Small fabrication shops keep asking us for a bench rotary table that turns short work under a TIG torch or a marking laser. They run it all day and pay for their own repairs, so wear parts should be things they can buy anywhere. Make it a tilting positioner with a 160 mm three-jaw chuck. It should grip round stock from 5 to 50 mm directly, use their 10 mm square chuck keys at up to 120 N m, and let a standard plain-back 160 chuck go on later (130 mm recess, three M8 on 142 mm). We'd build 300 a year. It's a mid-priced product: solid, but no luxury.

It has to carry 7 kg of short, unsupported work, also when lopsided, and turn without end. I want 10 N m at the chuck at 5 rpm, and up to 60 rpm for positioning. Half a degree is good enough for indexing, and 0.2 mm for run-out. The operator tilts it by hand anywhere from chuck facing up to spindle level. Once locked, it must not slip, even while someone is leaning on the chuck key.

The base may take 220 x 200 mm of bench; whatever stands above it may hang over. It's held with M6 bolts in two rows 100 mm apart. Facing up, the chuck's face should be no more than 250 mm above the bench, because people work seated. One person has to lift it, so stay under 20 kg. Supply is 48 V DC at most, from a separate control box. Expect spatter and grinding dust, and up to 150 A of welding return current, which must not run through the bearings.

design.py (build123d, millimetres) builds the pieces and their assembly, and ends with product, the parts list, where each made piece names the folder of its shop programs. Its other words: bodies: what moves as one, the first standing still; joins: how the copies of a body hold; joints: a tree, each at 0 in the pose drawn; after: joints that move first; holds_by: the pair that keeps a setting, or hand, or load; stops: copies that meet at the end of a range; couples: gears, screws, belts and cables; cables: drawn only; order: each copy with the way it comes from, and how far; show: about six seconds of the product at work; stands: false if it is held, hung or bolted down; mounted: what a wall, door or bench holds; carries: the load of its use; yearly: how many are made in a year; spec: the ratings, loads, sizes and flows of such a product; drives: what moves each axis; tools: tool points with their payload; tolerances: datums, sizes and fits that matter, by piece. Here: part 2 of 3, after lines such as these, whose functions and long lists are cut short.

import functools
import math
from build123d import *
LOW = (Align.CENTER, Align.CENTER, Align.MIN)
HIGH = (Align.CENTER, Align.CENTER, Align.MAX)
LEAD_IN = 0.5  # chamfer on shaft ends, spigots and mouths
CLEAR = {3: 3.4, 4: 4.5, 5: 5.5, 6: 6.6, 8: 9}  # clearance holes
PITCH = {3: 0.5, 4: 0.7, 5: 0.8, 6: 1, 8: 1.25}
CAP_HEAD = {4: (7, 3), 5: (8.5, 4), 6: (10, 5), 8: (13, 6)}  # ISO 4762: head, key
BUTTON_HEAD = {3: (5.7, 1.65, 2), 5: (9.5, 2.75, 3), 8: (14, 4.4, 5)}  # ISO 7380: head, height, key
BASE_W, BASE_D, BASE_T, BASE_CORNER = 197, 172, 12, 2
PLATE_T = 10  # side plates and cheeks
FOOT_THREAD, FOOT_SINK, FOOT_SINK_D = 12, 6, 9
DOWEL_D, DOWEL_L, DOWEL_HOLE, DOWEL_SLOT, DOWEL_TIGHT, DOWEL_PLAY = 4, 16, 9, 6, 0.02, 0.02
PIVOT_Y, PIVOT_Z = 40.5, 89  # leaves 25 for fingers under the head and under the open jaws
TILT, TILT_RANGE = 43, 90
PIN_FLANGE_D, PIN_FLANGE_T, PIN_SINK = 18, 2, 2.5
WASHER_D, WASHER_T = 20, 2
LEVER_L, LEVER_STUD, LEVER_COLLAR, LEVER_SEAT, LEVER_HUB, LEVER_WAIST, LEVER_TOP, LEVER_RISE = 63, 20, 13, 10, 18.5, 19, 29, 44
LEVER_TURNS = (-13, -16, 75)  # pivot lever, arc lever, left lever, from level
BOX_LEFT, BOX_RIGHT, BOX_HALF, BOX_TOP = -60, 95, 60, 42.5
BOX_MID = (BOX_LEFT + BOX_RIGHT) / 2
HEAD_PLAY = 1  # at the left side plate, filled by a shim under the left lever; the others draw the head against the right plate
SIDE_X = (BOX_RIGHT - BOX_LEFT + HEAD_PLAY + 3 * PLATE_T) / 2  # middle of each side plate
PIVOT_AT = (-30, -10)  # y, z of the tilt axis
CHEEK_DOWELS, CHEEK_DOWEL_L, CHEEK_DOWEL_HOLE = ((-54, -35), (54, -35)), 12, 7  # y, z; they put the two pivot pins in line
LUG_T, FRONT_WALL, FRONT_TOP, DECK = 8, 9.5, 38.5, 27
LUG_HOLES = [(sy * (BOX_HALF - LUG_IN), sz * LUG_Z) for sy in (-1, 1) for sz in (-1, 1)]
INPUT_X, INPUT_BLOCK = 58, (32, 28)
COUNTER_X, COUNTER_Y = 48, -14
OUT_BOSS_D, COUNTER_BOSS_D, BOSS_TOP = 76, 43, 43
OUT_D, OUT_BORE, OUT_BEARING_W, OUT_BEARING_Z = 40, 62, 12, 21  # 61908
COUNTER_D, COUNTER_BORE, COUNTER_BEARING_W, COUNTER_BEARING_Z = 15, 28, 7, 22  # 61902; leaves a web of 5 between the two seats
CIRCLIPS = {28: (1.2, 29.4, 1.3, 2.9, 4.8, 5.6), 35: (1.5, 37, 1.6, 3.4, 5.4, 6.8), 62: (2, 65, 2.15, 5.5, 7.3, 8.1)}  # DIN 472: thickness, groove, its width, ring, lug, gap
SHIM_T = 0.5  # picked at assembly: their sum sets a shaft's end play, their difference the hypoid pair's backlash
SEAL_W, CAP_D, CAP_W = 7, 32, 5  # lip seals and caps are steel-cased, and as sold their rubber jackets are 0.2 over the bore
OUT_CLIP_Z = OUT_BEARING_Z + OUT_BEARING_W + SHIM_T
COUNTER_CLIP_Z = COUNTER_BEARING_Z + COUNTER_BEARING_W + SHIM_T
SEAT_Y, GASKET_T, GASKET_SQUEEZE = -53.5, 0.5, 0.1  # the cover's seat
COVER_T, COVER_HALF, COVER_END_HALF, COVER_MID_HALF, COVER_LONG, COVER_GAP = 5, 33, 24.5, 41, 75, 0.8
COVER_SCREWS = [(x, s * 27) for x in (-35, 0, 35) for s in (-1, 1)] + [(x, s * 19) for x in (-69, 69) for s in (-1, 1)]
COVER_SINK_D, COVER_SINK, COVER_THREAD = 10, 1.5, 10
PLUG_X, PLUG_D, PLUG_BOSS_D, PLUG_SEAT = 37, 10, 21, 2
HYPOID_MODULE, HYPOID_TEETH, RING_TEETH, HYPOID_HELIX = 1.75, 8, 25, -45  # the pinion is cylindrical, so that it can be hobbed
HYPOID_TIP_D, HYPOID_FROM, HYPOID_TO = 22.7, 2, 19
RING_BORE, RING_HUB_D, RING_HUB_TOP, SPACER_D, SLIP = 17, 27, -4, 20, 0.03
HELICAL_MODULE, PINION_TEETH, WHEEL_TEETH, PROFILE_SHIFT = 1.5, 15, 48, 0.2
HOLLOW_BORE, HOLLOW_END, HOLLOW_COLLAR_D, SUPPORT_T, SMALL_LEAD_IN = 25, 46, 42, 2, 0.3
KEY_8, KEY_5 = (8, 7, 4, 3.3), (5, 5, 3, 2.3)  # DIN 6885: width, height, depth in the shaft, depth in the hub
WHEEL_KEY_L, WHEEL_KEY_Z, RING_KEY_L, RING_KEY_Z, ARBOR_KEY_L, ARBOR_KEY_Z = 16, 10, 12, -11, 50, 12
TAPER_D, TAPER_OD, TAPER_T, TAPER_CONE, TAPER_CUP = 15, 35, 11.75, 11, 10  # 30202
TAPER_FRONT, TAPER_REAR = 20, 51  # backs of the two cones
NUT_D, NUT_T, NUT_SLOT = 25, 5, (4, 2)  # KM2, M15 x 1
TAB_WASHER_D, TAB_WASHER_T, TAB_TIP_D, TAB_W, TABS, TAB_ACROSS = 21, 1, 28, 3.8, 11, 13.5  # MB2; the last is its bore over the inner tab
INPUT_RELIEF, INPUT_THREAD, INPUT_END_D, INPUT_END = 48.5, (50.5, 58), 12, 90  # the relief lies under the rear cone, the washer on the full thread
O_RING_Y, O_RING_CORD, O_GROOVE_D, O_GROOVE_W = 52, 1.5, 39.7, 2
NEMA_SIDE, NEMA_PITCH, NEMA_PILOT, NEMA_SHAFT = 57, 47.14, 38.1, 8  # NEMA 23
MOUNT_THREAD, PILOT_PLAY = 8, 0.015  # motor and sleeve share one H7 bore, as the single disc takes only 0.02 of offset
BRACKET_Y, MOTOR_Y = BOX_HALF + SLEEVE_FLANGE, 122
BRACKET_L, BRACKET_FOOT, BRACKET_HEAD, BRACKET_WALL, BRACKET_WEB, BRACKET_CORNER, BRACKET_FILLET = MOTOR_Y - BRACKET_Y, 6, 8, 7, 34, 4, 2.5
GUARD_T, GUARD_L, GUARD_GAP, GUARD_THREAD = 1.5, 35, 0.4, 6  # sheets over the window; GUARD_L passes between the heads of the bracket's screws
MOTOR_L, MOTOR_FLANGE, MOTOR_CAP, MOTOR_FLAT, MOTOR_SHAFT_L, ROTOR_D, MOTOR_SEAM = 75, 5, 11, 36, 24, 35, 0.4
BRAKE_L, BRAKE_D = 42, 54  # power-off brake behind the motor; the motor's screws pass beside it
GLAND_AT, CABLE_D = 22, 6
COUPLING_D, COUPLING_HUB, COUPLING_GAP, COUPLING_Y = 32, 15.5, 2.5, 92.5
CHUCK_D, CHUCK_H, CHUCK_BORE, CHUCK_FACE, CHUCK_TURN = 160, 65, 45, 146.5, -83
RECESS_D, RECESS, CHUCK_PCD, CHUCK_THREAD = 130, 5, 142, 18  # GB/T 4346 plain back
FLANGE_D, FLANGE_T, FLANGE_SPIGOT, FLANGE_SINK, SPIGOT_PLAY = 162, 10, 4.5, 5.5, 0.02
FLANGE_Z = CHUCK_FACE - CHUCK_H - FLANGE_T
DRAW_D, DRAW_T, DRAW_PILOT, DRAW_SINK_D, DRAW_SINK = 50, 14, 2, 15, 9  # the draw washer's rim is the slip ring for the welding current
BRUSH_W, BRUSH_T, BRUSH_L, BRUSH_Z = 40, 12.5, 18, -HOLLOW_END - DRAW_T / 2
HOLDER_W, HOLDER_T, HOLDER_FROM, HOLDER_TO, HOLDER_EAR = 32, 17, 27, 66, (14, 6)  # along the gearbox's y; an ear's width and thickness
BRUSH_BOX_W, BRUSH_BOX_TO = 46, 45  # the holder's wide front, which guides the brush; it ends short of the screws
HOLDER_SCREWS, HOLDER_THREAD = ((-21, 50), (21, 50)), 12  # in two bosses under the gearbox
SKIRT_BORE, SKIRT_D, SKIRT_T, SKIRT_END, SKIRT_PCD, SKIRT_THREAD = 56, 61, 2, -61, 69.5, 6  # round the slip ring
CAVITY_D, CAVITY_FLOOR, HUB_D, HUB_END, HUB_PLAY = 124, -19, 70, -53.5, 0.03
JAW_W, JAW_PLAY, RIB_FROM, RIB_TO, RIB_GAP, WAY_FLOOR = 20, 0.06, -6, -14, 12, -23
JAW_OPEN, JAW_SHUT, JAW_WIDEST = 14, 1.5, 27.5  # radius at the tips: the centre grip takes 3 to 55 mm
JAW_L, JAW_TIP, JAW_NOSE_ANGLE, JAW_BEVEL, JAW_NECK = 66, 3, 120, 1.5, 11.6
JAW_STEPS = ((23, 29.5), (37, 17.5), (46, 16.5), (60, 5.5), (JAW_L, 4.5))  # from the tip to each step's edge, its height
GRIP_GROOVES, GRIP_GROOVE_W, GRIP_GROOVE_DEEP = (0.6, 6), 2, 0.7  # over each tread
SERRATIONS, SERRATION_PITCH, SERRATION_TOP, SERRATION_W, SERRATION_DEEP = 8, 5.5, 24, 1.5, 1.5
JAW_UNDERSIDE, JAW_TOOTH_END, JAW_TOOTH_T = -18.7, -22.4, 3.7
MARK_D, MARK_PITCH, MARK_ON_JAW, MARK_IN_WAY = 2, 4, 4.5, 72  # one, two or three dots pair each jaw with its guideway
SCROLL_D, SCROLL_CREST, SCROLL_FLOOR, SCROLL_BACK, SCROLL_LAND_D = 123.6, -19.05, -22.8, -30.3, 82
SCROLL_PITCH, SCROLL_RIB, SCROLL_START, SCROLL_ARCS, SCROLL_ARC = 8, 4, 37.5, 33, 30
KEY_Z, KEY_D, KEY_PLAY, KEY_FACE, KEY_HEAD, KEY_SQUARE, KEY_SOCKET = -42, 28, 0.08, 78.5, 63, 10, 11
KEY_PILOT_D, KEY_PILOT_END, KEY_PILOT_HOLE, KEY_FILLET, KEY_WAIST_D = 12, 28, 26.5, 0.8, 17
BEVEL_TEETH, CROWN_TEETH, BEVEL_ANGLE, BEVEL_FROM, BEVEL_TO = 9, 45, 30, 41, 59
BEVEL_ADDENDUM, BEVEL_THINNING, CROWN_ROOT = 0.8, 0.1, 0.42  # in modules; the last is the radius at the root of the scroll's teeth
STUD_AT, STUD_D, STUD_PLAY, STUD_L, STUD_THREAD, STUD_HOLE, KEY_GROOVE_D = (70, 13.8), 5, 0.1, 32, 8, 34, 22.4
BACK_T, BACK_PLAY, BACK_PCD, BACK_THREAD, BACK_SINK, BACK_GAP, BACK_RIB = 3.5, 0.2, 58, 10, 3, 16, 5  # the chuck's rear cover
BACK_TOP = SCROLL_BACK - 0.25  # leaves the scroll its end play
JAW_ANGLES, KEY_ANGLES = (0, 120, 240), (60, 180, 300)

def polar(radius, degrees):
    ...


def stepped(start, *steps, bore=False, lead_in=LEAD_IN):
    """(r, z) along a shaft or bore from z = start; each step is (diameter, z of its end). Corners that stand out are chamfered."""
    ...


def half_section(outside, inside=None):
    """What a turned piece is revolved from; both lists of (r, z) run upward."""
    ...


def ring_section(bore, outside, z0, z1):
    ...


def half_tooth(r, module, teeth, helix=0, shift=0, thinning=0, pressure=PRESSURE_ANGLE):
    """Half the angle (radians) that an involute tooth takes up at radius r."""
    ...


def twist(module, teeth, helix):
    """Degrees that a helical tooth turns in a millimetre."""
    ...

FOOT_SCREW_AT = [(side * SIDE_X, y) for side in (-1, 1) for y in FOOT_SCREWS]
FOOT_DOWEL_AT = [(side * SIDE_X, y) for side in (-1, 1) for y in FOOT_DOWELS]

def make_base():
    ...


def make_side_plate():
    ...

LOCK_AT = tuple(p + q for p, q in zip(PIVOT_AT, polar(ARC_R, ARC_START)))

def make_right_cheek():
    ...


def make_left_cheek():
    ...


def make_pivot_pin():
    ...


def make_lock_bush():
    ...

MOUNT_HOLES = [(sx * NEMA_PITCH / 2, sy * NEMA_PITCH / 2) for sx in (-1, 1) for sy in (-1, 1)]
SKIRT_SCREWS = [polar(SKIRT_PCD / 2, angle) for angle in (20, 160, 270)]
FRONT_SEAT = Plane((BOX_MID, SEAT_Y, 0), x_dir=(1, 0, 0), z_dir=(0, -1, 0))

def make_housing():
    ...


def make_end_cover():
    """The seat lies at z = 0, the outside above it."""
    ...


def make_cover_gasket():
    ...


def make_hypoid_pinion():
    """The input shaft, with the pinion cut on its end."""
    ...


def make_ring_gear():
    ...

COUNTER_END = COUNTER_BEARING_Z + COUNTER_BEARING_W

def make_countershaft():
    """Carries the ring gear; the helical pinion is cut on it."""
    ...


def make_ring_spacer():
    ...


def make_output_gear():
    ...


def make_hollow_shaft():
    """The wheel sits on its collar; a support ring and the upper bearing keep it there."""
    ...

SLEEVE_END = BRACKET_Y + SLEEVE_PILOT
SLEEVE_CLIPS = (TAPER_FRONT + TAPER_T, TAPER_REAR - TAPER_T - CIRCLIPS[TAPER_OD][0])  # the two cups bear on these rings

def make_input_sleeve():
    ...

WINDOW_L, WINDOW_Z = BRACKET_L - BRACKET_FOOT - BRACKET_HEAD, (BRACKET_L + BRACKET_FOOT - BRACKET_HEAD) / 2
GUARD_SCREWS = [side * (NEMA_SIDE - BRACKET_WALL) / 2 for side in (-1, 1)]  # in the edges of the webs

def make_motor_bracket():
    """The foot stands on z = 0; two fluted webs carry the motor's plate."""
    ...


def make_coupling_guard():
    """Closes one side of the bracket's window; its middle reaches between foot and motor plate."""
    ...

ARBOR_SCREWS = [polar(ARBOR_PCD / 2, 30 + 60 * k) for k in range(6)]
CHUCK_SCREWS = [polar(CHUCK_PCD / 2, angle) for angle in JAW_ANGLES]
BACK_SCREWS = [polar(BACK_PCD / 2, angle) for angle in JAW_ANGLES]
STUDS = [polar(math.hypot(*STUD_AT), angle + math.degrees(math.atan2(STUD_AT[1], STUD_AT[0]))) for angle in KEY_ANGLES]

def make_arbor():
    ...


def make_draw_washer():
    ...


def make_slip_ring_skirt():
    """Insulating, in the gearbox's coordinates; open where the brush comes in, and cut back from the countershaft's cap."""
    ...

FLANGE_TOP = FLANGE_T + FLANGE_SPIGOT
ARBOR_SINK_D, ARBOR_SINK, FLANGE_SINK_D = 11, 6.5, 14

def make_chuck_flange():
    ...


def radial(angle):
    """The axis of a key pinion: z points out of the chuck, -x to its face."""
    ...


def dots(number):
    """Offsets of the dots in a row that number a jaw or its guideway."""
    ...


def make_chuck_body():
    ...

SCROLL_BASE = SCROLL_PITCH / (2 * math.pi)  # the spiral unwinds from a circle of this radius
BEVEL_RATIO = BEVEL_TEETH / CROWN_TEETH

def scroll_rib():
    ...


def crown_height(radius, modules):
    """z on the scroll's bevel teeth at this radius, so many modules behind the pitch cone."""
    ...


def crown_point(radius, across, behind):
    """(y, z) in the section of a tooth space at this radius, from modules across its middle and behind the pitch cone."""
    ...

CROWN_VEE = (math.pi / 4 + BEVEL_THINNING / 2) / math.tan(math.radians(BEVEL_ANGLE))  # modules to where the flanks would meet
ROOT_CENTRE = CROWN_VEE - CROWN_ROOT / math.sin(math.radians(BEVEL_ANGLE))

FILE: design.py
FLANK_FOOT = (polar(CROWN_ROOT, BEVEL_ANGLE)[0], ROOT_CENTRE + polar(CROWN_ROOT, BEVEL_ANGLE)[1])
FLANK_HEAD = ((CROWN_VEE + 1) * math.tan(math.radians(BEVEL_ANGLE)), -1)
SCROLL_BACKSIDE = [(SCROLL_LAND_D / 2, SCROLL_BACK), *[(d / 2, crown_height(d / 2, -BEVEL_ADDENDUM)) for d in (SCROLL_LAND_D, SCROLL_D)]]
SCROLL_INSIDE = [(HUB_D / 2 + LEAD_IN, SCROLL_BACK), (HUB_D / 2, SCROLL_BACK + LEAD_IN), (HUB_D / 2, SCROLL_FLOOR)]


def make_scroll():
    with BuildPart() as gap:
        for radius in (SCROLL_LAND_D / 2 - 1, SCROLL_D / 2 + 1):
            corners = [crown_point(radius, side * across, behind) for side, (across, behind) in ((-1, FLANK_FOOT), (-1, FLANK_HEAD), (1, FLANK_HEAD), (1, FLANK_FOOT))]
            with BuildSketch(Plane.YZ.offset(radius)):
                with BuildLine():
                    Polyline(*corners)
                    ThreePointArc(corners[-1], crown_point(radius, 0, ROOT_CENTRE + CROWN_ROOT), corners[0])
                make_face()
        loft(ruled=True)
    with BuildPart() as scroll:
        revolve(half_section([*SCROLL_BACKSIDE, (SCROLL_D / 2, SCROLL_FLOOR)], SCROLL_INSIDE), Axis.Z)
        extrude(Pos(0, 0, SCROLL_FLOOR) * scroll_rib(), SCROLL_CREST - SCROLL_FLOOR, dir=(0, 0, 1))
        with PolarLocations(0, CROWN_TEETH):
            add(gap.part, mode=Mode.SUBTRACT)
    return scroll.part


def bevel_flank(z):
    """One flank of a tooth space of the key pinion at z, from the base circle outward, and the radius of its root."""
    module = 2 * z / CROWN_TEETH
    base, top = module * BEVEL_TEETH / 2 * math.cos(math.radians(BEVEL_ANGLE)), module * (BEVEL_TEETH / 2 + 1)
    radii = [base + (top - base) * (k / 5) ** 1.5 for k in range(6)]
    return [polar(r, 180 / BEVEL_TEETH - math.degrees(half_tooth(r, module, BEVEL_TEETH, pressure=BEVEL_ANGLE))) for r in radii], base - module / 2


@functools.cache
def bevel_gap():
    """One tooth space, on +x."""
    with BuildPart() as gap:
        for z in (BEVEL_FROM - KEY_FILLET, BEVEL_TO + 0.1):
            flank, root = bevel_flank(z)
            other = [(x, -y) for x, y in flank]
            with BuildSketch(Plane.XY.offset(z)):
                with BuildLine():
                    Spline(*reversed(flank))
                    ThreePointArc(flank[0], (root, 0), other[0])
                    Spline(*other)
                    Polyline(other[-1], (1.1 * flank[-1][0], 0), flank[-1])
                make_face()
        loft(ruled=True)
    return gap.part


KEY_GROOVE = (STUD_AT[0] - STUD_D / 2 - STUD_PLAY, STUD_AT[0] + STUD_D / 2 + STUD_PLAY)
KEY_CONE = [(z * (BEVEL_TEETH + 2 * BEVEL_ADDENDUM) / CROWN_TEETH, z) for z in (BEVEL_FROM, BEVEL_TO)]
KEY_STEM = stepped(KEY_PILOT_END, (KEY_PILOT_D - KEY_PLAY, BEVEL_FROM))[:-2] + [((KEY_PILOT_D - KEY_PLAY) / 2, BEVEL_FROM)]
KEY_OUTSIDE = [*KEY_STEM, *KEY_CONE, (KEY_WAIST_D / 2, BEVEL_TO), (KEY_WAIST_D / 2, KEY_HEAD), *stepped(KEY_HEAD, (KEY_D - KEY_PLAY, KEY_FACE))]
KEY_MOUTH_D = 15


def make_chuck_pinion():
    """z runs from the chuck's axis outward."""
    with BuildPart() as pinion:
        revolve(half_section(KEY_OUTSIDE), Axis.Z)
        fillet(pinion.edges().filter_by(GeomType.CIRCLE).sort_by_distance((0, 0, BEVEL_FROM))[0], KEY_FILLET)
        revolve(ring_section(KEY_GROOVE_D, KEY_D, *KEY_GROOVE), Axis.Z, mode=Mode.SUBTRACT)
        with PolarLocations(0, BEVEL_TEETH, 180 / BEVEL_TEETH):
            add(bevel_gap(), mode=Mode.SUBTRACT)
        with Locations((0, 0, KEY_FACE)):
            CounterSinkHole(KEY_SQUARE / 2 + 0.1, KEY_MOUTH_D / 2, KEY_SOCKET + 2, 118)
            Box(KEY_SQUARE, KEY_SQUARE, KEY_SOCKET, align=HIGH, mode=Mode.SUBTRACT)  # for a 10 mm square chuck key
    return pinion.part


STUD_OUTSIDE = stepped(0, (6, STUD_THREAD), (STUD_D - STUD_PLAY, STUD_L))  # M6
STUD_SLOT = (1, 2)


def make_pinion_stud():
    with BuildPart() as stud:
        revolve(half_section(STUD_OUTSIDE), Axis.Z)
        Box(2 * STUD_D, *STUD_SLOT, align=LOW, mode=Mode.SUBTRACT)
    return stud.part


BACK_Z = RECESS - CHUCK_H
BACK_OUTSIDE = stepped(BACK_Z, (CAVITY_D - BACK_PLAY, BACK_Z + BACK_T), (HUB_D + BACK_PLAY + 2 * BACK_RIB, BACK_TOP))
BACK_INSIDE = stepped(BACK_Z, (CHUCK_BORE, HUB_END), (HUB_D + BACK_PLAY, BACK_TOP), bore=True)
BACK_SINK_D = 10


def make_chuck_cover():
    """Closes the chuck from behind; its three segments keep the scroll in."""
    with BuildPart() as cover:
        revolve(half_section(BACK_OUTSIDE, BACK_INSIDE), Axis.Z)
        with BuildSketch(Plane.XY.offset(HUB_END + 1)):
            with PolarLocations(HUB_D / 2, len(KEY_ANGLES), KEY_ANGLES[0]):
                Rectangle(4 * BACK_RIB, BACK_GAP)
        extrude(amount=-HUB_END, mode=Mode.SUBTRACT)
        with Locations(*[Location((x, y, BACK_Z), (180, 0, 0)) for x, y in BACK_SCREWS]):
            CounterBoreHole(CLEAR[5] / 2, BACK_SINK_D / 2, BACK_SINK)
    return cover.part


def jaw_outline():
    """A jaw from above: its tip at the origin, x outward."""
    half = (JAW_W - JAW_PLAY) / 2
    nose = (half - JAW_TIP / 2) / math.tan(math.radians(JAW_NOSE_ANGLE / 2))
    with BuildSketch() as sketch:
        Polygon((0, -JAW_TIP / 2), (nose, -half), (JAW_L + 1, -half), (JAW_L + 1, half), (nose, half), (0, JAW_TIP / 2), align=None)
        with Locations((-JAW_OPEN, 0)):
            Circle(JAW_OPEN + JAW_L, mode=Mode.INTERSECT)
    return sketch.sketch


TOOTH_RADII = (SCROLL_START - SCROLL_RIB / 2 - 0.5, SCROLL_D / 2 + 0.7)  # the convex flank fits the scroll's tightest turn, the hollow one its widest


def jaw_teeth_at(number):
    """x of each tooth; each jaw meets the spiral a third of a turn later than the one before."""
    rib = SCROLL_START + SCROLL_PITCH * (JAW_ANGLES[number - 1] - SCROLL_ARC / 2) / 360
    teeth = [rib + SCROLL_PITCH * (k + 0.5) - JAW_OPEN for k in range(-4, 6)]
    return [x for x in teeth if SCROLL_PITCH + 1 < x < JAW_L - SCROLL_RIB]


def jaw_tooth(x):
    convex, hollow = TOOTH_RADII
    with BuildSketch() as sketch:
        with Locations((x + JAW_TOOTH_T / 2 - convex, SCROLL_BASE)):
            Circle(convex)
        with Locations((x - JAW_TOOTH_T / 2 - hollow, SCROLL_BASE)):
            Circle(hollow, mode=Mode.SUBTRACT)
        add(jaw_outline(), mode=Mode.INTERSECT)
    return sketch.sketch


JAW_RISERS = [(JAW_STEPS[k][0], JAW_STEPS[k + 1][1]) for k in (0, 2)]  # the two faces that grip a bore from inside: place, tread
JAW_BEVEL_Y = (JAW_W - JAW_PLAY) / 2 + JAW_BEVEL


def bevel_start(riser):
    """The bevels along a tread run out short of its riser"""
    return math.sqrt((JAW_OPEN + riser + 2 * JAW_BEVEL + 0.1) ** 2 - JAW_BEVEL_Y ** 2) - JAW_OPEN


def tread_bevel():
    with BuildPart() as bevel:
        Cone(0, 2 * JAW_BEVEL, 2 * JAW_BEVEL, align=HIGH)
        with BuildSketch(Plane.YZ):
            Polygon((-2 * JAW_BEVEL, 0), (0, -2 * JAW_BEVEL), (2 * JAW_BEVEL, 0), align=None)
        extrude(amount=JAW_L / 2)
    return bevel.part


@functools.cache
def jaw_blank():
    top, half = JAW_STEPS[0][1], (JAW_W - JAW_PLAY) / 2
    with BuildPart() as jaw:
        extrude(Pos(0, 0, JAW_UNDERSIDE) * jaw_outline(), top - JAW_UNDERSIDE)
        for (x, _), (_, tread) in zip(JAW_STEPS, JAW_STEPS[1:]):
            revolve(Pos(-JAW_OPEN, 0) * ring_section(2 * (JAW_OPEN + x), 2 * CHUCK_D, tread, top), Axis((-JAW_OPEN, 0, 0), (0, 0, 1)), mode=Mode.SUBTRACT)
        chamfer(jaw.edges().group_by(Axis.Z)[-1], JAW_BEVEL)
        for x, tread in JAW_RISERS:
            for z in (tread + above for above in GRIP_GROOVES):
                revolve(Pos(-JAW_OPEN, 0) * ring_section(2 * (JAW_OPEN + x - GRIP_GROOVE_DEEP), 2 * CHUCK_D, z, z + GRIP_GROOVE_W), Axis((-JAW_OPEN, 0, 0), (0, 0, 1)), mode=Mode.SUBTRACT)
        with Locations(*[(bevel_start(x), side * JAW_BEVEL_Y, tread) for x, tread in JAW_RISERS for side in (-1, 1)]):
            add(tread_bevel(), mode=Mode.SUBTRACT)
        with Locations(*[(0, 0, SERRATION_TOP - k * SERRATION_PITCH) for k in range(SERRATIONS)]):
            Box(2 * SERRATION_DEEP, JAW_W, SERRATION_W, align=LOW, mode=Mode.SUBTRACT)
        with Locations(*[(JAW_L / 2, side * (JAW_NECK / 2 + half), (RIB_FROM + RIB_TO) / 2) for side in (-1, 1)]):
            Box(2 * JAW_L, 2 * half, RIB_FROM - RIB_TO + JAW_PLAY, mode=Mode.SUBTRACT)
    return jaw.part


def jaw(number):
    with BuildPart() as piece:
        add(jaw_blank())
        for x in jaw_teeth_at(number):
            extrude(Pos(0, 0, JAW_TOOTH_END) * jaw_tooth(x), JAW_UNDERSIDE - JAW_TOOTH_END)
        with Locations(*[(MARK_ON_JAW, y, JAW_UNDERSIDE) for y in dots(number)]):
            Cone(MARK_D / 2, 0, MARK_D / 2, align=LOW, mode=Mode.SUBTRACT)
    return piece.part


def make_first_jaw():
    return jaw(1)


def make_second_jaw():
    return jaw(2)


def make_third_jaw():
    return jaw(3)


# ---- Bought parts

def socket(key, top, deep):
    with BuildPart() as recess:
        with BuildSketch(Plane.XY.offset(top)):
            RegularPolygon(key / 2, 6, major_radius=False)
        extrude(amount=-deep)
    return recess.part


def make_cap_screw(d, length):
    head, key = CAP_HEAD[d]
    with BuildPart() as screw:
        revolve(half_section([(d / 2 - 0.6, -length), (d / 2, 0.6 - length), (d / 2, 0), (head / 2, 0), (head / 2, 0.9 * d), (0.45 * head, d)]), Axis.Z)
        add(socket(key, d, 0.55 * d), mode=Mode.SUBTRACT)
    return screw.part


def make_button_screw(d, length):
    head, high, key = BUTTON_HEAD[d]
    with BuildPart() as screw:
        with BuildSketch(Plane.XZ):
            with BuildLine():
                Polyline((0.22 * head, high), (0, high), (0, -length), (d / 2 - 0.6, -length), (d / 2, 0.6 - length), (d / 2, 0), (head / 2, 0), (head / 2, 0.15 * high))
                RadiusArc((head / 2, 0.15 * high), (0.22 * head, high), -0.6 * head)
            make_face()
        revolve(axis=Axis.Z)
        add(socket(key, high, 0.6 * high), mode=Mode.SUBTRACT)
    return screw.part


def make_ring(bore, outside, thick):
    """A washer, shim or sealing ring."""
    with BuildPart() as ring:
        revolve(ring_section(bore, outside, 0, thick), Axis.Z)
    return ring.part


def make_dowel(length):
    with BuildPart() as dowel:
        revolve(half_section(stepped(0, (DOWEL_D, length), lead_in=0.4)), Axis.Z)
    return dowel.part


def make_key(key, length):
    with BuildPart() as piece:
        with BuildSketch():
            SlotOverall(length, key[0])
        extrude(amount=key[1])
        chamfer(piece.edges().group_by(Axis.Z)[0] + piece.edges().group_by(Axis.Z)[-1], 0.3)
    return piece.part


def make_circlip(bore):
    thick, groove, _, wide, lug, gap = CIRCLIPS[bore]
    with BuildPart() as clip:
        with BuildSketch():
            Circle(groove / 2)
            with Locations((0, -0.2 * wide)):
                Circle(groove / 2 - 0.8 * wide, mode=Mode.SUBTRACT)
            with Locations((0, -groove / 2)):
                RectangleRounded(gap + 2 * lug, 2 * lug + 1, 1)
                Rectangle(gap, groove, mode=Mode.SUBTRACT)
            Circle(groove / 2, mode=Mode.INTERSECT)
            with Locations(*[(side * (gap + lug) / 2, 0.7 * lug - groove / 2) for side in (-1, 1)]):
                Circle(1, mode=Mode.SUBTRACT)
        extrude(amount=thick)
    return clip.part


def make_bearing_inner(bore, outside, wide):
    shoulder = (bore + 0.32 * (outside - bore)) / 2
    with BuildPart() as ring:
        revolve(half_section([(shoulder, 0), (shoulder, wide)], stepped(0, (bore, wide), bore=True, lead_in=0.3)), Axis.Z)
    return ring.part


def make_bearing_outer(bore, outside, wide):
    """With the balls and shields as one ring, a little behind its faces"""
    shield, race = (bore + 0.32 * (outside - bore)) / 2 + 0.05, (bore + 0.72 * (outside - bore)) / 2
    with BuildPart() as ring:
        revolve(half_section(stepped(0, (outside, wide), lead_in=0.3), [(race, 0), (race, 0.3), (shield, 0.3), (shield, wide - 0.3), (race, wide - 0.3), (race, wide)]), Axis.Z)
    return ring.part


RACE_ANGLE, ROLLER_LEAN, RACE_APEX, ROLLER_AT, ROLLER_L, ROLLERS = 13.1, 11.1, -58, 65.1, 7.5, 14  # 30202


def make_taper_cup():
    slope = math.tan(math.radians(RACE_ANGLE))
    with BuildPart() as cup:
        revolve(half_section([(TAPER_OD / 2, 0), (TAPER_OD / 2, TAPER_CUP)], [((z - RACE_APEX) * slope + 0.04, z) for z in (0, TAPER_CUP)]), Axis.Z)
    return cup.part


def make_taper_cone():
    half = math.tan(math.radians(RACE_ANGLE - ROLLER_LEAN))
    low, high = ((0.1 + (z - RACE_APEX) * math.tan(math.radians(2 * ROLLER_LEAN - RACE_ANGLE)), z) for z in (2, TAPER_T - 2))
    with BuildPart() as cone:
        revolve(half_section([(low[0] + 0.6, TAPER_T - TAPER_CONE), (low[0] + 0.6, low[1]), low, high, (high[0] + 1.6, high[1] + 0.4), (high[0] + 1.6, TAPER_T)], [(TAPER_D / 2, TAPER_T - TAPER_CONE), (TAPER_D / 2, TAPER_T)]), Axis.Z)
        with PolarLocations(0, ROLLERS), Locations(Pos(0, 0, RACE_APEX) * Rot(0, ROLLER_LEAN, 0) * Pos(0, 0, ROLLER_AT)):
            Cone((ROLLER_AT - ROLLER_L / 2) * half, (ROLLER_AT + ROLLER_L / 2) * half, ROLLER_L)
    return cone.part


def make_lock_nut():
    with BuildPart() as nut:
        revolve(half_section([(NUT_D / 2 - 2, 0), (NUT_D / 2, 1.2), (NUT_D / 2, NUT_T)], [(TAPER_D / 2, 0), (TAPER_D / 2, NUT_T)]), Axis.Z)
        with PolarLocations(NUT_D / 2, 4):
            Box(2 * NUT_SLOT[1], NUT_SLOT[0], NUT_T, align=LOW, mode=Mode.SUBTRACT)
    return nut.part


def make_tab_washer():
    """Its inner tab lies in the shaft's slot; the outer tab on +x is bent up into a slot of the nut."""
    with BuildPart() as washer:
        with BuildSketch():
            Circle(TAB_WASHER_D / 2)
            with PolarLocations(TAB_WASHER_D / 2, TABS - 1, 360 / TABS, 360 - 360 / TABS):
                Rectangle(TAB_TIP_D - TAB_WASHER_D, TAB_W)
            Circle(TAPER_D / 2 + 0.05, mode=Mode.SUBTRACT)
            with Locations((TAPER_D / 2 - TAB_ACROSS, 0)):
                Rectangle(2, TAB_W, align=(Align.MAX, Align.CENTER))
            with Locations((TAB_WASHER_D / 2, 0)):
                Rectangle(2 * (TAB_WASHER_T + 0.2), TAB_W)
        extrude(amount=TAB_WASHER_T)
        with Locations((TAB_WASHER_D / 2 + TAB_WASHER_T / 2 + 0.2, 0, 0)):
            Box(TAB_WASHER_T, TAB_W, (TAB_TIP_D - TAB_WASHER_D) / 2, align=LOW)
    return washer.part


def make_shaft_seal(d, outside):
    """The air side lies at z = 0."""
    r, high = d / 2, (outside - d) / 2
    case = [(0.93, 0), (1, 0.1), (1, 0.9), (0.93, 1), (0.76, 1), (0.72, 0.95), (0.72, 0.28)]
    lip = [(0.3, 0.28), (0.25, 0.42), (0.36, 0.6), (0.36, 0.88), (0.3, 0.95), (0.23, 0.95), (0, 0.72), (0.2, 0.28), (0.22, 0)]
    with BuildPart() as seal:
        with BuildSketch(Plane.XZ):
            Polygon(*[(r + a * high, b * SEAL_W) for a, b in case], *[(r + a * SEAL_W, b * SEAL_W) for a, b in lip], align=None)
        revolve(axis=Axis.Z)
    return seal.part


def make_sealing_cap():
    with BuildPart() as cap:
        revolve(half_section(stepped(0, (CAP_D, CAP_W))), Axis.Z)
        with Locations((0, 0, 1.5)):
            Cylinder(CAP_D / 2 - 2, CAP_W, align=LOW, mode=Mode.SUBTRACT)
    return cap.part


O_RING_BORE = 39.5


def make_o_ring():
    with BuildPart() as ring:
        Torus((O_RING_BORE + O_RING_CORD) / 2, O_RING_CORD / 2)
    return ring.part


def make_filler_plug():
    """DIN 908, M10 x 1."""
    with BuildPart() as plug:
        revolve(half_section(stepped(-8, (PLUG_D, 0), (14, 3))), Axis.Z)
        add(socket(5, 3, 5), mode=Mode.SUBTRACT)
    return plug.part


def motor_section():
    with BuildSketch() as sketch:
        Rectangle(NEMA_SIDE, NEMA_SIDE)
        with GridLocations(NEMA_SIDE, NEMA_SIDE, 2, 2):
            RectangleRounded(NEMA_SIDE - MOTOR_FLAT + 1, NEMA_SIDE - MOTOR_FLAT + 1, 6, mode=Mode.SUBTRACT)
        fillet([v for v in sketch.vertices() if max(abs(v.X), abs(v.Y)) > NEMA_SIDE / 2 - 0.1], 1.5)
    return sketch.sketch


def make_motor_stator():
    """Flange, wound stack, rear cap, brake and cable grommet; the flange's face lies on z = 0, the shaft points to +z."""
    with BuildPart() as motor:
        with BuildSketch():
            RectangleRounded(NEMA_SIDE, NEMA_SIDE, BRACKET_CORNER + 1)
        extrude(amount=-MOTOR_FLANGE)
        extrude(motor_section(), -MOTOR_L)
        with Locations((0, 0, -MOTOR_L)):
            Cylinder(BRAKE_D / 2, BRAKE_L, align=HIGH)
        with BuildSketch(*[Plane.XY.offset(z) for z in (MOTOR_CAP - MOTOR_L, -MOTOR_CAP - MOTOR_SEAM)]):  # the seams of the two caps
            Rectangle(2 * NEMA_SIDE, 2 * NEMA_SIDE)
            add(scale(motor_section(), 0.985, mode=Mode.PRIVATE), mode=Mode.SUBTRACT)
        extrude(amount=MOTOR_SEAM, mode=Mode.SUBTRACT)
        Cylinder((NEMA_PILOT - PILOT_PLAY) / 2, 1.6, align=LOW)
        with Locations(Location((0, -NEMA_SIDE / 2, -GLAND_AT), (90, 0, 0))):
            Cone(CABLE_D, CABLE_D - 1.5, 5, align=LOW)
        with Locations(*MOUNT_HOLES):
            Hole(5.1 / 2, MOTOR_FLANGE)
        revolve(half_section(stepped(4 - MOTOR_L, (NEMA_SHAFT + 0.1, MOTOR_CAP + 1 - MOTOR_L), (ROTOR_D + 0.4, -MOTOR_CAP - 1), (NEMA_SHAFT + 0.1, 2), lead_in=0.1)), Axis.Z, mode=Mode.SUBTRACT)
    return motor.part


def make_motor_rotor():
    with BuildPart() as rotor:
        revolve(half_section(stepped(4.2 - MOTOR_L, (NEMA_SHAFT, MOTOR_CAP + 1.2 - MOTOR_L), (ROTOR_D, -MOTOR_CAP - 1.2), (NEMA_SHAFT, MOTOR_SHAFT_L))), Axis.Z)
    return rotor.part


def make_coupling_hub(bore):
    """One clamp hub of the disc coupling; the disc lies at z = 0."""
    face, screw_z, screw_y = COUPLING_GAP / 2, COUPLING_GAP / 2 + COUPLING_HUB - 4.5, 10.5
    with BuildPart() as hub:
        revolve(half_section(stepped(face, (COUPLING_D, face + COUPLING_HUB)), stepped(face, (bore, face + COUPLING_HUB), bore=True)), Axis.Z)
        with Locations((0, 0, face + COUPLING_HUB - 9)):
            Box(0.8, COUPLING_D, COUPLING_HUB, align=(Align.CENTER, Align.MIN, Align.MIN), mode=Mode.SUBTRACT)
            Box(COUPLING_D, COUPLING_D, 0.8, align=(Align.MAX, Align.MIN, Align.CENTER), mode=Mode.SUBTRACT)
        with Locations(Location((5, screw_y, screw_z), (0, 90, 0))):  # the M3 clamp screw, in its counterbore
            Cylinder(3.1, COUPLING_D, align=LOW, mode=Mode.SUBTRACT)
            Cylinder(2.75, 3, align=LOW)
            Cylinder(1.5, 12, align=HIGH)
            add(socket(2.5, 3, 2), mode=Mode.SUBTRACT)
        with Locations(Location((-7, screw_y, screw_z), (0, -90, 0))):
            Cylinder(1.7, COUPLING_D, align=LOW, mode=Mode.SUBTRACT)
        with Locations((0, 0, 0.25)), PolarLocations(COUPLING_D / 2 - 3.6, 2, 90):  # spacers on the disc's bolts
            Cylinder(3, face - 0.25, align=LOW)
    return hub.part


def make_coupling_disc():
    with BuildPart() as disc:
        revolve(ring_section(INPUT_END_D + 2, COUPLING_D - 1, -0.25, 0.25), Axis.Z)
    return disc.part


def make_lever_stud():
    """The toothed insert with its M8 stud and the screw that holds the handle; its seat lies on z = 0."""
    with BuildPart() as stud:
        revolve(half_section(stepped(-LEVER_STUD, (8, 0), (LEVER_COLLAR, LEVER_SEAT), (11, LEVER_WAIST), (5, LEVER_TOP - 1), (9.5, LEVER_TOP + 2.5))), Axis.Z)
        add(socket(3, LEVER_TOP + 2.5, 2.5), mode=Mode.SUBTRACT)
    return stud.part


def make_lever_handle():
    with BuildPart() as handle:
        for x, z, wide, thick in ((2, LEVER_WAIST + 3, 11, 9), (LEVER_L, LEVER_RISE - 2.5, 8.5, 5)):
            with BuildSketch(Plane((x, 0, z), x_dir=(0, 1, 0), z_dir=(1, 0, 0))):
                RectangleRounded(wide, thick, 1.2)
        loft()
        revolve(half_section([(LEVER_HUB / 2 - 1.2, LEVER_SEAT), (LEVER_HUB / 2 - 0.6, LEVER_SEAT + 0.6), (LEVER_HUB / 2, LEVER_WAIST), (LEVER_HUB / 2 - 2.2, LEVER_TOP - 0.5), (LEVER_HUB / 2 - 2.7, LEVER_TOP)]), Axis.Z)
        revolve(half_section(stepped(0, (11.1, LEVER_WAIST + 0.1), (5.2, LEVER_TOP - 5), (9.8, LEVER_RISE), lead_in=0.1)), Axis.Z, mode=Mode.SUBTRACT)
    return handle.part


PLUG_L, PLUG_RING_D = 39, 19


def make_motor_plug():
    """GX16 cable plug with six contacts; the mating end lies at z = 0."""
    with BuildPart() as plug:
        revolve(half_section(stepped(0, (13, 3.5), (PLUG_RING_D, 14), (17, 28), (11, PLUG_L))), Axis.Z)
        with Locations((0, 0, PLUG_L - 3.5)):
            Box(17, 5, 5)
        with PolarLocations(3.8, 6):
            Cylinder(0.8, 8, align=LOW, mode=Mode.SUBTRACT)
    return plug.part


def make_brush_holder():
    """Insulating body of the earth brush, in the gearbox's coordinates; the spring and the pigtail inside it are left out"""
    wide, thick = HOLDER_EAR
    with BuildPart() as holder:
        with Locations((0, (HOLDER_FROM + HOLDER_TO) / 2, BRUSH_Z)):
            Box(HOLDER_W, HOLDER_TO - HOLDER_FROM, HOLDER_T)
        with Locations((0, (HOLDER_FROM + BRUSH_BOX_TO) / 2, BRUSH_Z)):
            Box(BRUSH_BOX_W, BRUSH_BOX_TO - HOLDER_FROM, HOLDER_T)
        fillet(holder.edges().filter_by(Axis.Y), 1.5)
        with BuildSketch(Plane.XY.offset(-BOX_TOP)):
            with Locations((0, HOLDER_SCREWS[0][1])):
                SlotCenterToCenter(math.dist(*HOLDER_SCREWS), wide)
            with Locations(*HOLDER_SCREWS):
                Circle(CLEAR[5] / 2, mode=Mode.SUBTRACT)
        extrude(amount=-thick)
        with Locations((0, DRAW_D / 2, BRUSH_Z)):
            Box(BRUSH_W + 0.1, 2 * BRUSH_L, BRUSH_T + 0.1, mode=Mode.SUBTRACT)
    return holder.part


def make_brush():
    """Bedded to the slip ring."""
    with BuildPart() as brush:
        with BuildSketch(Plane.XY.offset(BRUSH_Z)):
            Rectangle(BRUSH_W, DRAW_D / 2 + BRUSH_L, align=(Align.CENTER, Align.MIN))
            Circle(DRAW_D / 2, mode=Mode.SUBTRACT)
        extrude(amount=BRUSH_T / 2, both=True)
    return brush.part


def make_earth_terminal():
    """M8 stud with a collar and a nut, for the lug of the welding return; it stands on z = 0."""
    with BuildPart() as terminal:
        revolve(half_section(stepped(0, (15, 3), (8, 18))), Axis.Z)
        with BuildSketch(Plane.XY.offset(6)):
            RegularPolygon(13 / 2, 6, major_radius=False)
        extrude(amount=6.5)
    return terminal.part


# ---- Places

PIVOT = (0, PIVOT_Y, PIVOT_Z)
HEAD = Location(PIVOT, (TILT, 0, 0)) * Pos(HEAD_PLAY / 2 - BOX_MID, -PIVOT_AT[0], -PIVOT_AT[1])
FLIP = Rot(180, 0, 0)
SIDEWAYS = Plane.YZ.location
RIGHT_CHEEK, LEFT_CHEEK = (HEAD * Pos(x, 0, 0) * SIDEWAYS for x in (BOX_RIGHT, BOX_LEFT))
COVER = HEAD * FRONT_SEAT.location * Pos(0, 0, GASKET_T - GASKET_SQUEEZE)
INPUT = HEAD * Location((INPUT_X, 0, 0), (-90, 0, 0))  # z is the gearbox's y
COUNTER = HEAD * Pos(COUNTER_X, COUNTER_Y, 0)
MOTOR = INPUT * Pos(0, 0, MOTOR_Y) * FLIP
COUPLING = MOTOR * Pos(0, 0, MOTOR_Y - COUPLING_Y)
SPINDLE = HEAD * Rot(0, 0, CHUCK_TURN)
CHUCK = SPINDLE * Pos(0, 0, CHUCK_FACE)
HELICAL_RATIO, HYPOID_RATIO = WHEEL_TEETH / PINION_TEETH, RING_TEETH / HYPOID_TEETH
MESH_ANGLE = math.degrees(math.atan2(COUNTER_Y, COUNTER_X))
COUNTER_TURN = MESH_ANGLE + 180 + 180 / PINION_TEETH - (CHUCK_TURN - MESH_ANGLE) * HELICAL_RATIO
INPUT_TURN = 90 + COUNTER_TURN * HYPOID_RATIO + twist(HYPOID_MODULE, HYPOID_TEETH, HYPOID_HELIX) * ((HYPOID_FROM + HYPOID_TO) / 2 - COUNTER_Y)
COUNTERSHAFT = COUNTER * Rot(0, 0, COUNTER_TURN)
INPUT_SHAFT = INPUT * Rot(0, 0, INPUT_TURN)
OUTSIDE_RIGHT = 2 * PLATE_T  # from the cheek's inner face to the side plate's outer one
LEVERS = [RIGHT_CHEEK * Location((*at, OUTSIDE_RIGHT + WASHER_T), (0, 0, turn - TILT)) for at, turn in zip((PIVOT_AT, LOCK_AT), LEVER_TURNS)]
LEVERS.append(LEFT_CHEEK * Location((*LOCK_AT, -OUTSIDE_RIGHT - HEAD_PLAY - WASHER_T), (0, 0, LEVER_TURNS[2] - TILT)) * FLIP)
LEFT_PIN, LEFT_BUSH = LEFT_CHEEK * Pos(*PIVOT_AT, -PIN_SINK) * FLIP, LEFT_CHEEK * Pos(*LOCK_AT, -PIN_SINK) * FLIP
PLUG = Location((-5, BASE_D + 25, PLUG_RING_D / 2), (0, -90, 0))
BOTH_ENDS = (Location(), FLIP)
GUARDS = [HEAD * Pos(INPUT_X, BRACKET_Y + WINDOW_Z, 0) * end * Pos(0, 0, BRACKET_WEB / 2) for end in BOTH_ENDS]


def keyed(shaft, key, shaft_d, z):
    return shaft * Plane((key[2] - shaft_d / 2, 0, z), x_dir=(0, 0, 1), z_dir=(-1, 0, 0)).location


if __name__ == "__main__":
    side_plate, pivot_pin, dowel, washer = make_side_plate(), make_pivot_pin(), make_dowel(DOWEL_L), make_ring(8.4, WASHER_D, WASHER_T)
    m4, m5, m5_long, m6, m8 = make_cap_screw(4, 16), make_cap_screw(5, 12), make_cap_screw(5, 16), make_cap_screw(6, 16), make_cap_screw(8, 20)
    button_m3, button_m5, button_m8 = make_button_screw(3, 6), make_button_screw(5, 12), make_button_screw(8, 16)
    out_bearing, counter_bearing = (OUT_D, OUT_BORE, OUT_BEARING_W), (COUNTER_D, COUNTER_BORE, COUNTER_BEARING_W)
    lever_stud, lever_handle, chuck_pinion, stud, cone = make_lever_stud(), make_lever_handle(), make_chuck_pinion(), make_pinion_stud(), make_taper_cone()
    tapers = (INPUT * Pos(0, 0, TAPER_FRONT + TAPER_T) * FLIP, INPUT * Pos(0, 0, TAPER_REAR - TAPER_T))
    jaws = [CHUCK * Rot(0, 0, angle) * Pos(JAW_OPEN, 0, 0) for angle in JAW_ANGLES]
    assembly = Compound(children=[
        Location() * make_base(),  # Base-1
        *[Pos(side * SIDE_X, 0, 0) * SIDEWAYS * side_plate for side in (1, -1)],  # Side plate
        *[Location((x, y, FOOT_SINK), (180, 0, 0)) * m5_long for x, y in FOOT_SCREW_AT],  # Foot screw
        *[Pos(x, y, BASE_T - DOWEL_L / 2) * dowel for x, y in FOOT_DOWEL_AT],  # Foot dowel
        RIGHT_CHEEK * make_right_cheek(),  # Right cheek-1
        LEFT_CHEEK * make_left_cheek(),  # Left cheek-1
        *[place * Pos(y, z, -CHEEK_DOWEL_L / 2) * make_dowel(CHEEK_DOWEL_L) for place in (RIGHT_CHEEK, LEFT_CHEEK) for y, z in CHEEK_DOWELS],  # Cheek dowel
        *[place * pivot_pin for place in (RIGHT_CHEEK * Pos(*PIVOT_AT, PIN_SINK), LEFT_PIN)],  # Pivot pin
        *[place * make_lock_bush() for place in (RIGHT_CHEEK * Pos(*LOCK_AT, PIN_SINK), LEFT_BUSH)],  # Lock bush

        *[place * Pos(y, z, 0) * turn * Pos(0, 0, LUG_T) * button_m8 for place, turn in ((RIGHT_CHEEK, FLIP), (LEFT_CHEEK, Location())) for y, z in LUG_HOLES],  # Cheek screw
        *[place * Pos(0, 0, -WASHER_T) * washer for place in LEVERS],  # Clamp washer
        *[place * lever_stud for place in LEVERS],  # Lever stud
        *[place * lever_handle for place in LEVERS],  # Lever handle
        LEFT_CHEEK * Pos(*LOCK_AT, -PLATE_T - HEAD_PLAY) * make_ring(8.4, WASHER_D, HEAD_PLAY),  # Slot shim-1
        HEAD * make_housing(),  # Gearbox housing-1
        HEAD * FRONT_SEAT.location * make_cover_gasket(),  # Cover gasket-1
        COVER * make_end_cover(),  # End cover-1
        *[COVER * Pos(x, y, COVER_T - COVER_SINK) * button_m5 for x, y in COVER_SCREWS],  # Cover screw
        COVER * Pos(PLUG_X, 0, PLUG_SEAT) * make_ring(PLUG_D + 0.2, 14, 1),  # Plug ring-1
        COVER * Pos(PLUG_X, 0, PLUG_SEAT + 1) * make_filler_plug(),  # Filler plug-1
        INPUT * make_input_sleeve(),  # Input sleeve-1
        INPUT * Pos(0, 0, O_RING_Y) * make_o_ring(),  # Sleeve O-ring-1
        *[INPUT * Pos(0, 0, z) * make_circlip(TAPER_OD) for z in SLEEVE_CLIPS],  # Sleeve circlip
        *[place * make_taper_cup() for place in tapers],  # Pinion bearing cup
        *[place * cone for place in tapers],  # Pinion bearing cone
        INPUT_SHAFT * make_hypoid_pinion(),  # Hypoid pinion-1
        INPUT * Pos(0, 0, HYPOID_TO) * make_ring(TAPER_D + 0.1, 21, TAPER_FRONT - HYPOID_TO),  # Pinion shim-1
        INPUT_SHAFT * Pos(0, 0, TAPER_REAR) * make_tab_washer(),  # Pinion tab washer-1
        INPUT_SHAFT * Pos(0, 0, TAPER_REAR + TAB_WASHER_T) * make_lock_nut(),  # Pinion lock nut-1
        INPUT * Pos(0, 0, SLEEVE_END) * FLIP * make_shaft_seal(INPUT_END_D, TAPER_OD),  # Input seal-1
        COUNTERSHAFT * make_countershaft(),  # Countershaft-1
        COUNTERSHAFT * make_ring_gear(),  # Ring gear-1
        keyed(COUNTERSHAFT, KEY_5, RING_BORE, RING_KEY_Z) * make_key(KEY_5, RING_KEY_L),  # Ring gear key-1
        COUNTER * Pos(0, 0, -COUNTER_BEARING_Z) * make_ring_spacer(),  # Ring spacer-1
        *[COUNTER * end * Pos(0, 0, COUNTER_BEARING_Z) * make_bearing_inner(*counter_bearing) for end in BOTH_ENDS],  # Countershaft bearing inner ring
        *[COUNTER * end * Pos(0, 0, COUNTER_BEARING_Z) * make_bearing_outer(*counter_bearing) for end in BOTH_ENDS],  # Countershaft bearing outer ring
        *[COUNTER * end * Pos(0, 0, COUNTER_END) * make_ring(20, COUNTER_BORE - 0.1, SHIM_T) for end in BOTH_ENDS],  # Countershaft shim
        *[COUNTER * end * Pos(0, 0, COUNTER_CLIP_Z) * make_circlip(COUNTER_BORE) for end in BOTH_ENDS],  # Countershaft circlip
        *[COUNTER * end * Pos(0, 0, BOSS_TOP) * FLIP * make_sealing_cap() for end in BOTH_ENDS],  # Sealing cap
        SPINDLE * make_hollow_shaft(),  # Hollow shaft-1
        SPINDLE * make_output_gear(),  # Output gear-1
        keyed(SPINDLE, KEY_8, OUT_D, WHEEL_KEY_Z) * make_key(KEY_8, WHEEL_KEY_L),  # Output gear key-1
        *[HEAD * end * Pos(0, 0, OUT_BEARING_Z - SUPPORT_T) * make_ring(OUT_D + 0.1, 50, SUPPORT_T) for end in BOTH_ENDS],  # Support ring
        *[HEAD * end * Pos(0, 0, OUT_BEARING_Z) * make_bearing_inner(*out_bearing) for end in BOTH_ENDS],  # Output bearing inner ring
        *[HEAD * end * Pos(0, 0, OUT_BEARING_Z) * make_bearing_outer(*out_bearing) for end in BOTH_ENDS],  # Output bearing outer ring
        *[HEAD * end * Pos(0, 0, OUT_CLIP_Z - SHIM_T) * make_ring(50, OUT_BORE - 0.1, SHIM_T) for end in BOTH_ENDS],  # Output shim
        *[HEAD * end * Pos(0, 0, OUT_CLIP_Z) * make_circlip(OUT_BORE) for end in BOTH_ENDS],  # Output circlip
        *[HEAD * end * Pos(0, 0, BOSS_TOP) * FLIP * make_shaft_seal(OUT_D, OUT_BORE) for end in BOTH_ENDS],  # Output seal
        INPUT * Pos(0, 0, BRACKET_Y) * make_motor_bracket(),  # Motor bracket-1
        *[INPUT * Pos(x, y, BRACKET_Y + BRACKET_FOOT) * m4 for x, y in MOUNT_HOLES],  # Bracket screw
        COUPLING * Rot(0, 0, 60) * make_coupling_hub(INPUT_END_D),  # Coupling shaft hub-1
        COUPLING * make_coupling_disc(),  # Coupling disc-1
        COUPLING * Rot(0, 180, 0) * make_coupling_hub(NEMA_SHAFT),  # Coupling motor hub-1
        MOTOR * make_motor_stator(),  # Motor stator-1
        MOTOR * make_motor_rotor(),  # Motor rotor-1
        *[MOTOR * Pos(x, y, -MOTOR_FLANGE) * FLIP * m5 for x, y in MOUNT_HOLES],  # Motor screw
        *[place * make_coupling_guard() for place in GUARDS],  # Coupling guard
        *[place * Pos(x, 0, GUARD_T) * button_m3 for place in GUARDS for x in GUARD_SCREWS],  # Guard screw
        PLUG * make_motor_plug(),  # Motor plug-1
        SPINDLE * Rot(0, 0, 180) * make_arbor(),  # Arbor-1
        keyed(SPINDLE * Rot(0, 0, 180), KEY_8, HOLLOW_BORE, ARBOR_KEY_Z) * make_key(KEY_8, ARBOR_KEY_L),  # Arbor key-1
        SPINDLE * Pos(0, 0, -HOLLOW_END) * make_draw_washer(),  # Draw washer-1
        SPINDLE * Pos(0, 0, DRAW_SINK - HOLLOW_END - DRAW_T) * FLIP * m8,  # Draw screw with thread lock-1
        HEAD * make_brush_holder(),  # Earth brush holder-1
        HEAD * make_brush(),  # Earth brush-1
        HEAD * Location((0, HOLDER_TO, BRUSH_Z), (-90, 0, 0)) * make_earth_terminal(),  # Earth terminal-1
        *[HEAD * Pos(x, y, -BOX_TOP - HOLDER_EAR[1]) * FLIP * m5_long for x, y in HOLDER_SCREWS],  # Holder screw
        HEAD * make_slip_ring_skirt(),  # Slip ring skirt-1
        *[HEAD * Pos(x, y, -BOSS_TOP - SKIRT_T) * FLIP * button_m3 for x, y in SKIRT_SCREWS],  # Skirt screw
        SPINDLE * Pos(0, 0, FLANGE_Z) * make_chuck_flange(),  # Chuck flange-1
        *[SPINDLE * Pos(x, y, FLANGE_Z + FLANGE_TOP - ARBOR_SINK) * m6 for x, y in ARBOR_SCREWS],  # Flange screw
        *[SPINDLE * Pos(x, y, FLANGE_Z + FLANGE_SINK) * FLIP * m8 for x, y in CHUCK_SCREWS],  # Chuck screw with thread lock
        CHUCK * make_chuck_body(),  # Chuck body-1
        CHUCK * make_scroll(),  # Scroll-1
        *[CHUCK * radial(angle) * chuck_pinion for angle in KEY_ANGLES],  # Chuck pinion
        *[CHUCK * Pos(x, y, LEAD_IN - CHUCK_H) * stud for x, y in STUDS],  # Pinion stud
        CHUCK * make_chuck_cover(),  # Chuck cover-1
        *[CHUCK * Pos(x, y, BACK_Z + BACK_SINK) * FLIP * button_m5 for x, y in BACK_SCREWS],  # Chuck cover screw
        jaws[0] * make_first_jaw(),  # First jaw-1
        jaws[1] * make_second_jaw(),  # Second jaw-1
        jaws[2] * make_third_jaw(),  # Third jaw-1
    ])


# ---- The product

def point(place, x=0.0, y=0.0, z=0.0):
    return [round(v, 4) for v in (place * Pos(x, y, z)).position]


def way(place, x=0.0, y=0.0, z=1.0):
    return [round(b - a, 4) for a, b in zip(place.position, (place * Pos(x, y, z)).position)]


def copies(name, *numbers):
    return [f"{name}-{n}" for n in (range(1, numbers[0] + 1) if len(numbers) == 1 else range(numbers[0], numbers[1] + 1))]


def put(names, direction=None, travel=0, **more):
    step = {"put": [names] if isinstance(names, str) else names, **more}
    return step | {"from": direction, "travel": travel} if direction else step


def thread(male, d, start, end, pitch=None):
    return {"male": male, "d": d, "pitch": pitch or PITCH[d], "from": [0, 0, start], "to": [0, 0, end]}


def made(folder, material, finish, **more):
    return {"folder": folder, "material": material, "finish": finish, **more}


def bought(name, material, finish, grams, **more):
    return {"bought": name, "material": material, "finish": finish, "grams": grams, **more}


def limits(datums, *features):
    return {"general": "ISO 2768-mK", "features": list(features)} | ({"datums": datums} if datums else {})


def fit(at, size, **more):
    """A band on the diameter as drawn, which has its play or interference in it already."""
    return {"at": list(at), "size": size, **more}


def placed(at, place):
    """A plane face, give or take so much."""
    return {"at": list(at), "place": place}


OUT_SEAT_Z, COUNTER_SEAT_Z = OUT_BEARING_Z + OUT_BEARING_W / 2, COUNTER_BEARING_Z + COUNTER_BEARING_W / 2
UP, DOWN, BACK, FRONT, RIGHT, LEFT = way(HEAD), way(HEAD, z=-1), way(HEAD, y=1, z=0), way(HEAD, y=-1, z=0), [1, 0, 0], [-1, 0, 0]
ALU, CASTING, CASE_STEEL, C45, IRON, BRASS = "aluminium 6061-T6", "aluminium A356", "case-hardening steel 16MnCr5", "steel C45", "cast iron", "brass C360"
BLACK, SILVER = "#2e2e34 anodised aluminium", "#c9cdd1 paint"
STEPPER = "hybrid stepper motor NEMA 23 with power-off brake 2 N m, 24 V; 57 x 117, 2.2 N m, 4 A, shaft 8"
DISC_COUPLING = "single disc coupling 32 x 33.5, clamp hubs, bores 8 and 12, 6 N m"
CLAMPING_LEVER = "ratchet clamping handle, stud M8 x 20, 63 long, 44 high, zinc"
TAPER = "taper roller bearing 30202, 15 x 35 x 11.75"
OUT_BEARING, COUNTER_BEARING = "deep groove ball bearing 61908-2RS C3, 40 x 62 x 12", "deep groove ball bearing 61902-2RS C3, 15 x 28 x 7"
EARTH_BRUSH = "welding earth brush unit, 150 A: insulated holder, copper-graphite brush 12.5 x 40 sprung with 12 N, M8 terminal"
EARTH = ["Earth brush holder-1", "Earth brush-1", "Earth terminal-1"]
JAW_NAMES = ("First jaw", "Second jaw", "Third jaw")
JAW_RANGE = [JAW_SHUT - JAW_OPEN, JAW_WIDEST - JAW_OPEN]
KEY_RANGE = [round(mm * 360 / SCROLL_PITCH / BEVEL_RATIO) for mm in JAW_RANGE]
LOOSE = {"pivot lock": 60, "arc lock": 60, "left lock": 60}
# Pulled up with 160 N, each lever clamps with 5.6 kN; at a friction of 0.2, on both faces of the side plates, the three hold 287 N m.
# Head and payload ask 24 N m with the spindle level. The chuck key adds up to 120 N m in a socket that points to the side, and 60 at most in the one that stands squarest to the tilt axis.
# Leaning on one end of the key's bar brings the whole to 258 N m.
PAYLOAD, LEVER_TORQUE, KEY_TORQUE, TILT_TORQUE = 7, 9, 120, 258  # kg; N m
# At 5 rpm the stepper pulls out at 0.8 of its 2.2 N m, and gears and seals pass 0.8 of that; the rating keeps 30% in hand against lost steps.
RATED, PEAK, HOLDING = 10, 14, 22  # N m at the chuck

product = {
    "name": "Tilting welding rotary table positioner with 160 mm three-jaw chuck",
    "yearly": 300,
    "pieces": {
        # Ground: the shafts' and the arbor's seats, the bores of gears and scroll, the chuck's face and outside, its pinions' journals, the jaws' guides and tips.
        # Gear teeth, spiral and jaw teeth stay as hardened, the chuck's hub is milled in one set-up with its recess, and the tips aren't ground again in the finished chuck
        "Base": made("base", ALU, BLACK),
        "Side plate": made("side_plate", ALU, BLACK),
        "Right cheek": made("right_cheek", ALU, BLACK),
        "Left cheek": made("left_cheek", ALU, BLACK),
        "Pivot pin": made("pivot_pin", C45, "blackened steel"),
        "Lock bush": made("lock_bush", C45, "blackened steel"),
        "Gearbox housing": made("gearbox_housing", CASTING, SILVER),
        "End cover": made("end_cover", CASTING, SILVER),
        "Cover gasket": made("cover_gasket", "rubber NBR", "black rubber"),
        "Input sleeve": made("input_sleeve", ALU, BLACK),
        "Hypoid pinion": made("hypoid_pinion", CASE_STEEL, "ground steel", threads=[thread(True, TAPER_D, *INPUT_THREAD, 1)]),
        "Ring gear": made("ring_gear", CASE_STEEL, "steel"),
        "Countershaft": made("countershaft", CASE_STEEL, "ground steel"),
        "Ring spacer": made("ring_spacer", C45, "steel"),
        "Output gear": made("output_gear", CASE_STEEL, "steel"),
        "Hollow shaft": made("hollow_shaft", C45, "ground steel"),
        "Motor bracket": made("motor_bracket", ALU, BLACK),
        "Coupling guard": made("coupling_guard", ALU, BLACK),
        "Slip ring skirt": made("slip_ring_skirt", "bakelite", "black plastic"),
        "Arbor": made("arbor", C45, "blackened steel"),
        "Draw washer": made("draw_washer", BRASS, "brass"),
        "Chuck flange": made("chuck_flange", ALU, "#e2e2e6 anodised aluminium"),
        "Chuck body": made("chuck_body", IRON, "#d2d2d4 ground cast iron", threads=[{"male": False, "d": 6, "pitch": 1, "from": [x, y, -CHUCK_H], "to": [x, y, STUD_THREAD + 3 - CHUCK_H]} for x, y in STUDS]),
        "Scroll": made("scroll", CASE_STEEL, "steel"),
        "Chuck pinion": made("chuck_pinion", CASE_STEEL, "blackened steel"),
        "Pinion stud": made("pinion_stud", C45, "blackened steel", threads=[thread(True, 6, 0, STUD_THREAD)]),
        "Chuck cover": made("chuck_cover", IRON, "cast iron"),
        **{name: made(name.lower().replace(" ", "_"), CASE_STEEL, "ground steel") for name in JAW_NAMES},
        "Motor stator": bought(STEPPER, "laminated steel", "#303034 paint", 1330),
        "Motor rotor": bought(STEPPER, "steel", "ground steel", 320),
        "Motor plug": bought("GX aviation plug GX16-6, 6 contacts, 7 mm cable, 5 A", "zinc", "nickel", 22),
        "Coupling shaft hub": bought(DISC_COUPLING, "aluminium", "aluminium", 29),
        "Coupling motor hub": bought(DISC_COUPLING, "aluminium", "aluminium", 31),
        "Coupling disc": bought(DISC_COUPLING, "stainless steel", "blackened steel", 2),
        "Lever stud": bought(CLAMPING_LEVER, "mild steel", "blackened steel", 25, threads=[thread(True, 8, 0, -LEVER_STUD)]),
        "Lever handle": bought(CLAMPING_LEVER, "zinc die casting", "black powder coat", 45),
        "Pinion bearing cup": bought(TAPER, "bearing steel 100Cr6", "ground steel", 16),
        "Pinion bearing cone": bought(TAPER, "bearing steel 100Cr6", "ground steel", 34),
        "Countershaft bearing inner ring": bought(COUNTER_BEARING, "bearing steel 100Cr6", "ground steel", 5),
        "Countershaft bearing outer ring": bought(COUNTER_BEARING, "bearing steel 100Cr6", "ground steel", 11),
        "Output bearing inner ring": bought(OUT_BEARING, "bearing steel 100Cr6", "ground steel", 40),
        "Output bearing outer ring": bought(OUT_BEARING, "bearing steel 100Cr6", "ground steel", 75),
        "Pinion lock nut": bought("bearing lock nut DIN 981 KM2, M15 x 1", "steel", "blackened steel", 10, threads=[thread(False, TAPER_D, 0, NUT_T, 1)]),
        "Pinion tab washer": bought("tab washer DIN 5406 MB2, 15 x 28 x 1", "steel", "steel", 2.5),
        "Earth brush holder": bought(EARTH_BRUSH, "bakelite", "black plastic", 31),
        "Earth brush": bought(EARTH_BRUSH, "copper graphite", "copper", 54),
        "Earth terminal": bought(EARTH_BRUSH, "brass", "brass", 16),
        "Pinion shim": bought("shim ring 15 x 21 x 1, steel, DIN 988", "steel", "steel", 1.3),
        "Countershaft shim": bought("shim ring 20 x 28 x 0.5, steel, DIN 988", "steel", "steel", 1.2),
        "Output shim": bought("shim ring 50 x 62 x 0.5, steel, DIN 988", "steel", "steel", 4.1),
        "Support ring": bought("shim ring 40 x 50 x 2, steel, DIN 988", "steel", "steel", 11),
        "Sleeve circlip": bought("bore circlip DIN 472 35 x 1.5, groove 37 x 1.6", "spring steel", "blackened spring steel", 3.3),
        "Countershaft circlip": bought("bore circlip DIN 472 28 x 1.2, groove 29.4 x 1.3", "spring steel", "blackened spring steel", 1.8),
        "Output circlip": bought("bore circlip DIN 472 62 x 2, groove 65 x 2.15", "spring steel", "blackened spring steel", 12),
        "Input seal": bought("rotary shaft seal 12 x 35 x 7, type A, nbr", "rubber NBR", "black rubber", 11),
        "Output seal": bought("rotary shaft seal 40 x 62 x 7, type A, nbr", "rubber NBR", "black rubber", 27),
        "Sealing cap": bought("end cap seal VK 32 x 5, nbr", "rubber NBR", "black rubber", 7),
        "Sleeve O-ring": {"bought": f"ORING {O_RING_BORE}x{O_RING_CORD}"},
        "Filler plug": bought("screw plug DIN908 M10x1, steel, hexagon socket 5", "mild steel S235", "zinc steel", 7.3, threads=[thread(True, PLUG_D, -1.5, -8, 1)]),
        "Plug ring": bought("flat sealing ring DIN 7603 10 x 14 x 1, aluminium, for M10", "aluminium", "aluminium", 0.2),
        "Ring gear key": bought("parallel key DIN6885 A 5 x 5 x 12, steel C45", C45, "bright steel", 2.1),
        "Output gear key": bought("parallel key DIN6885 A 8 x 7 x 16, steel C45", C45, "bright steel", 6.3),
        "Arbor key": bought("parallel key DIN6885 A 8 x 7 x 50, steel C45", C45, "bright steel", 21),
        "Clamp washer": bought("washer M8, 8.4 x 20 x 2, zinc steel", "mild steel", "zinc steel", 4),
        "Slot shim": bought("shim washer 8.4 x 20 x 1, steel", "steel", "steel", 2),
        "Foot dowel": {"bought": f"ISO2338 {DOWEL_D}x{DOWEL_L}"},
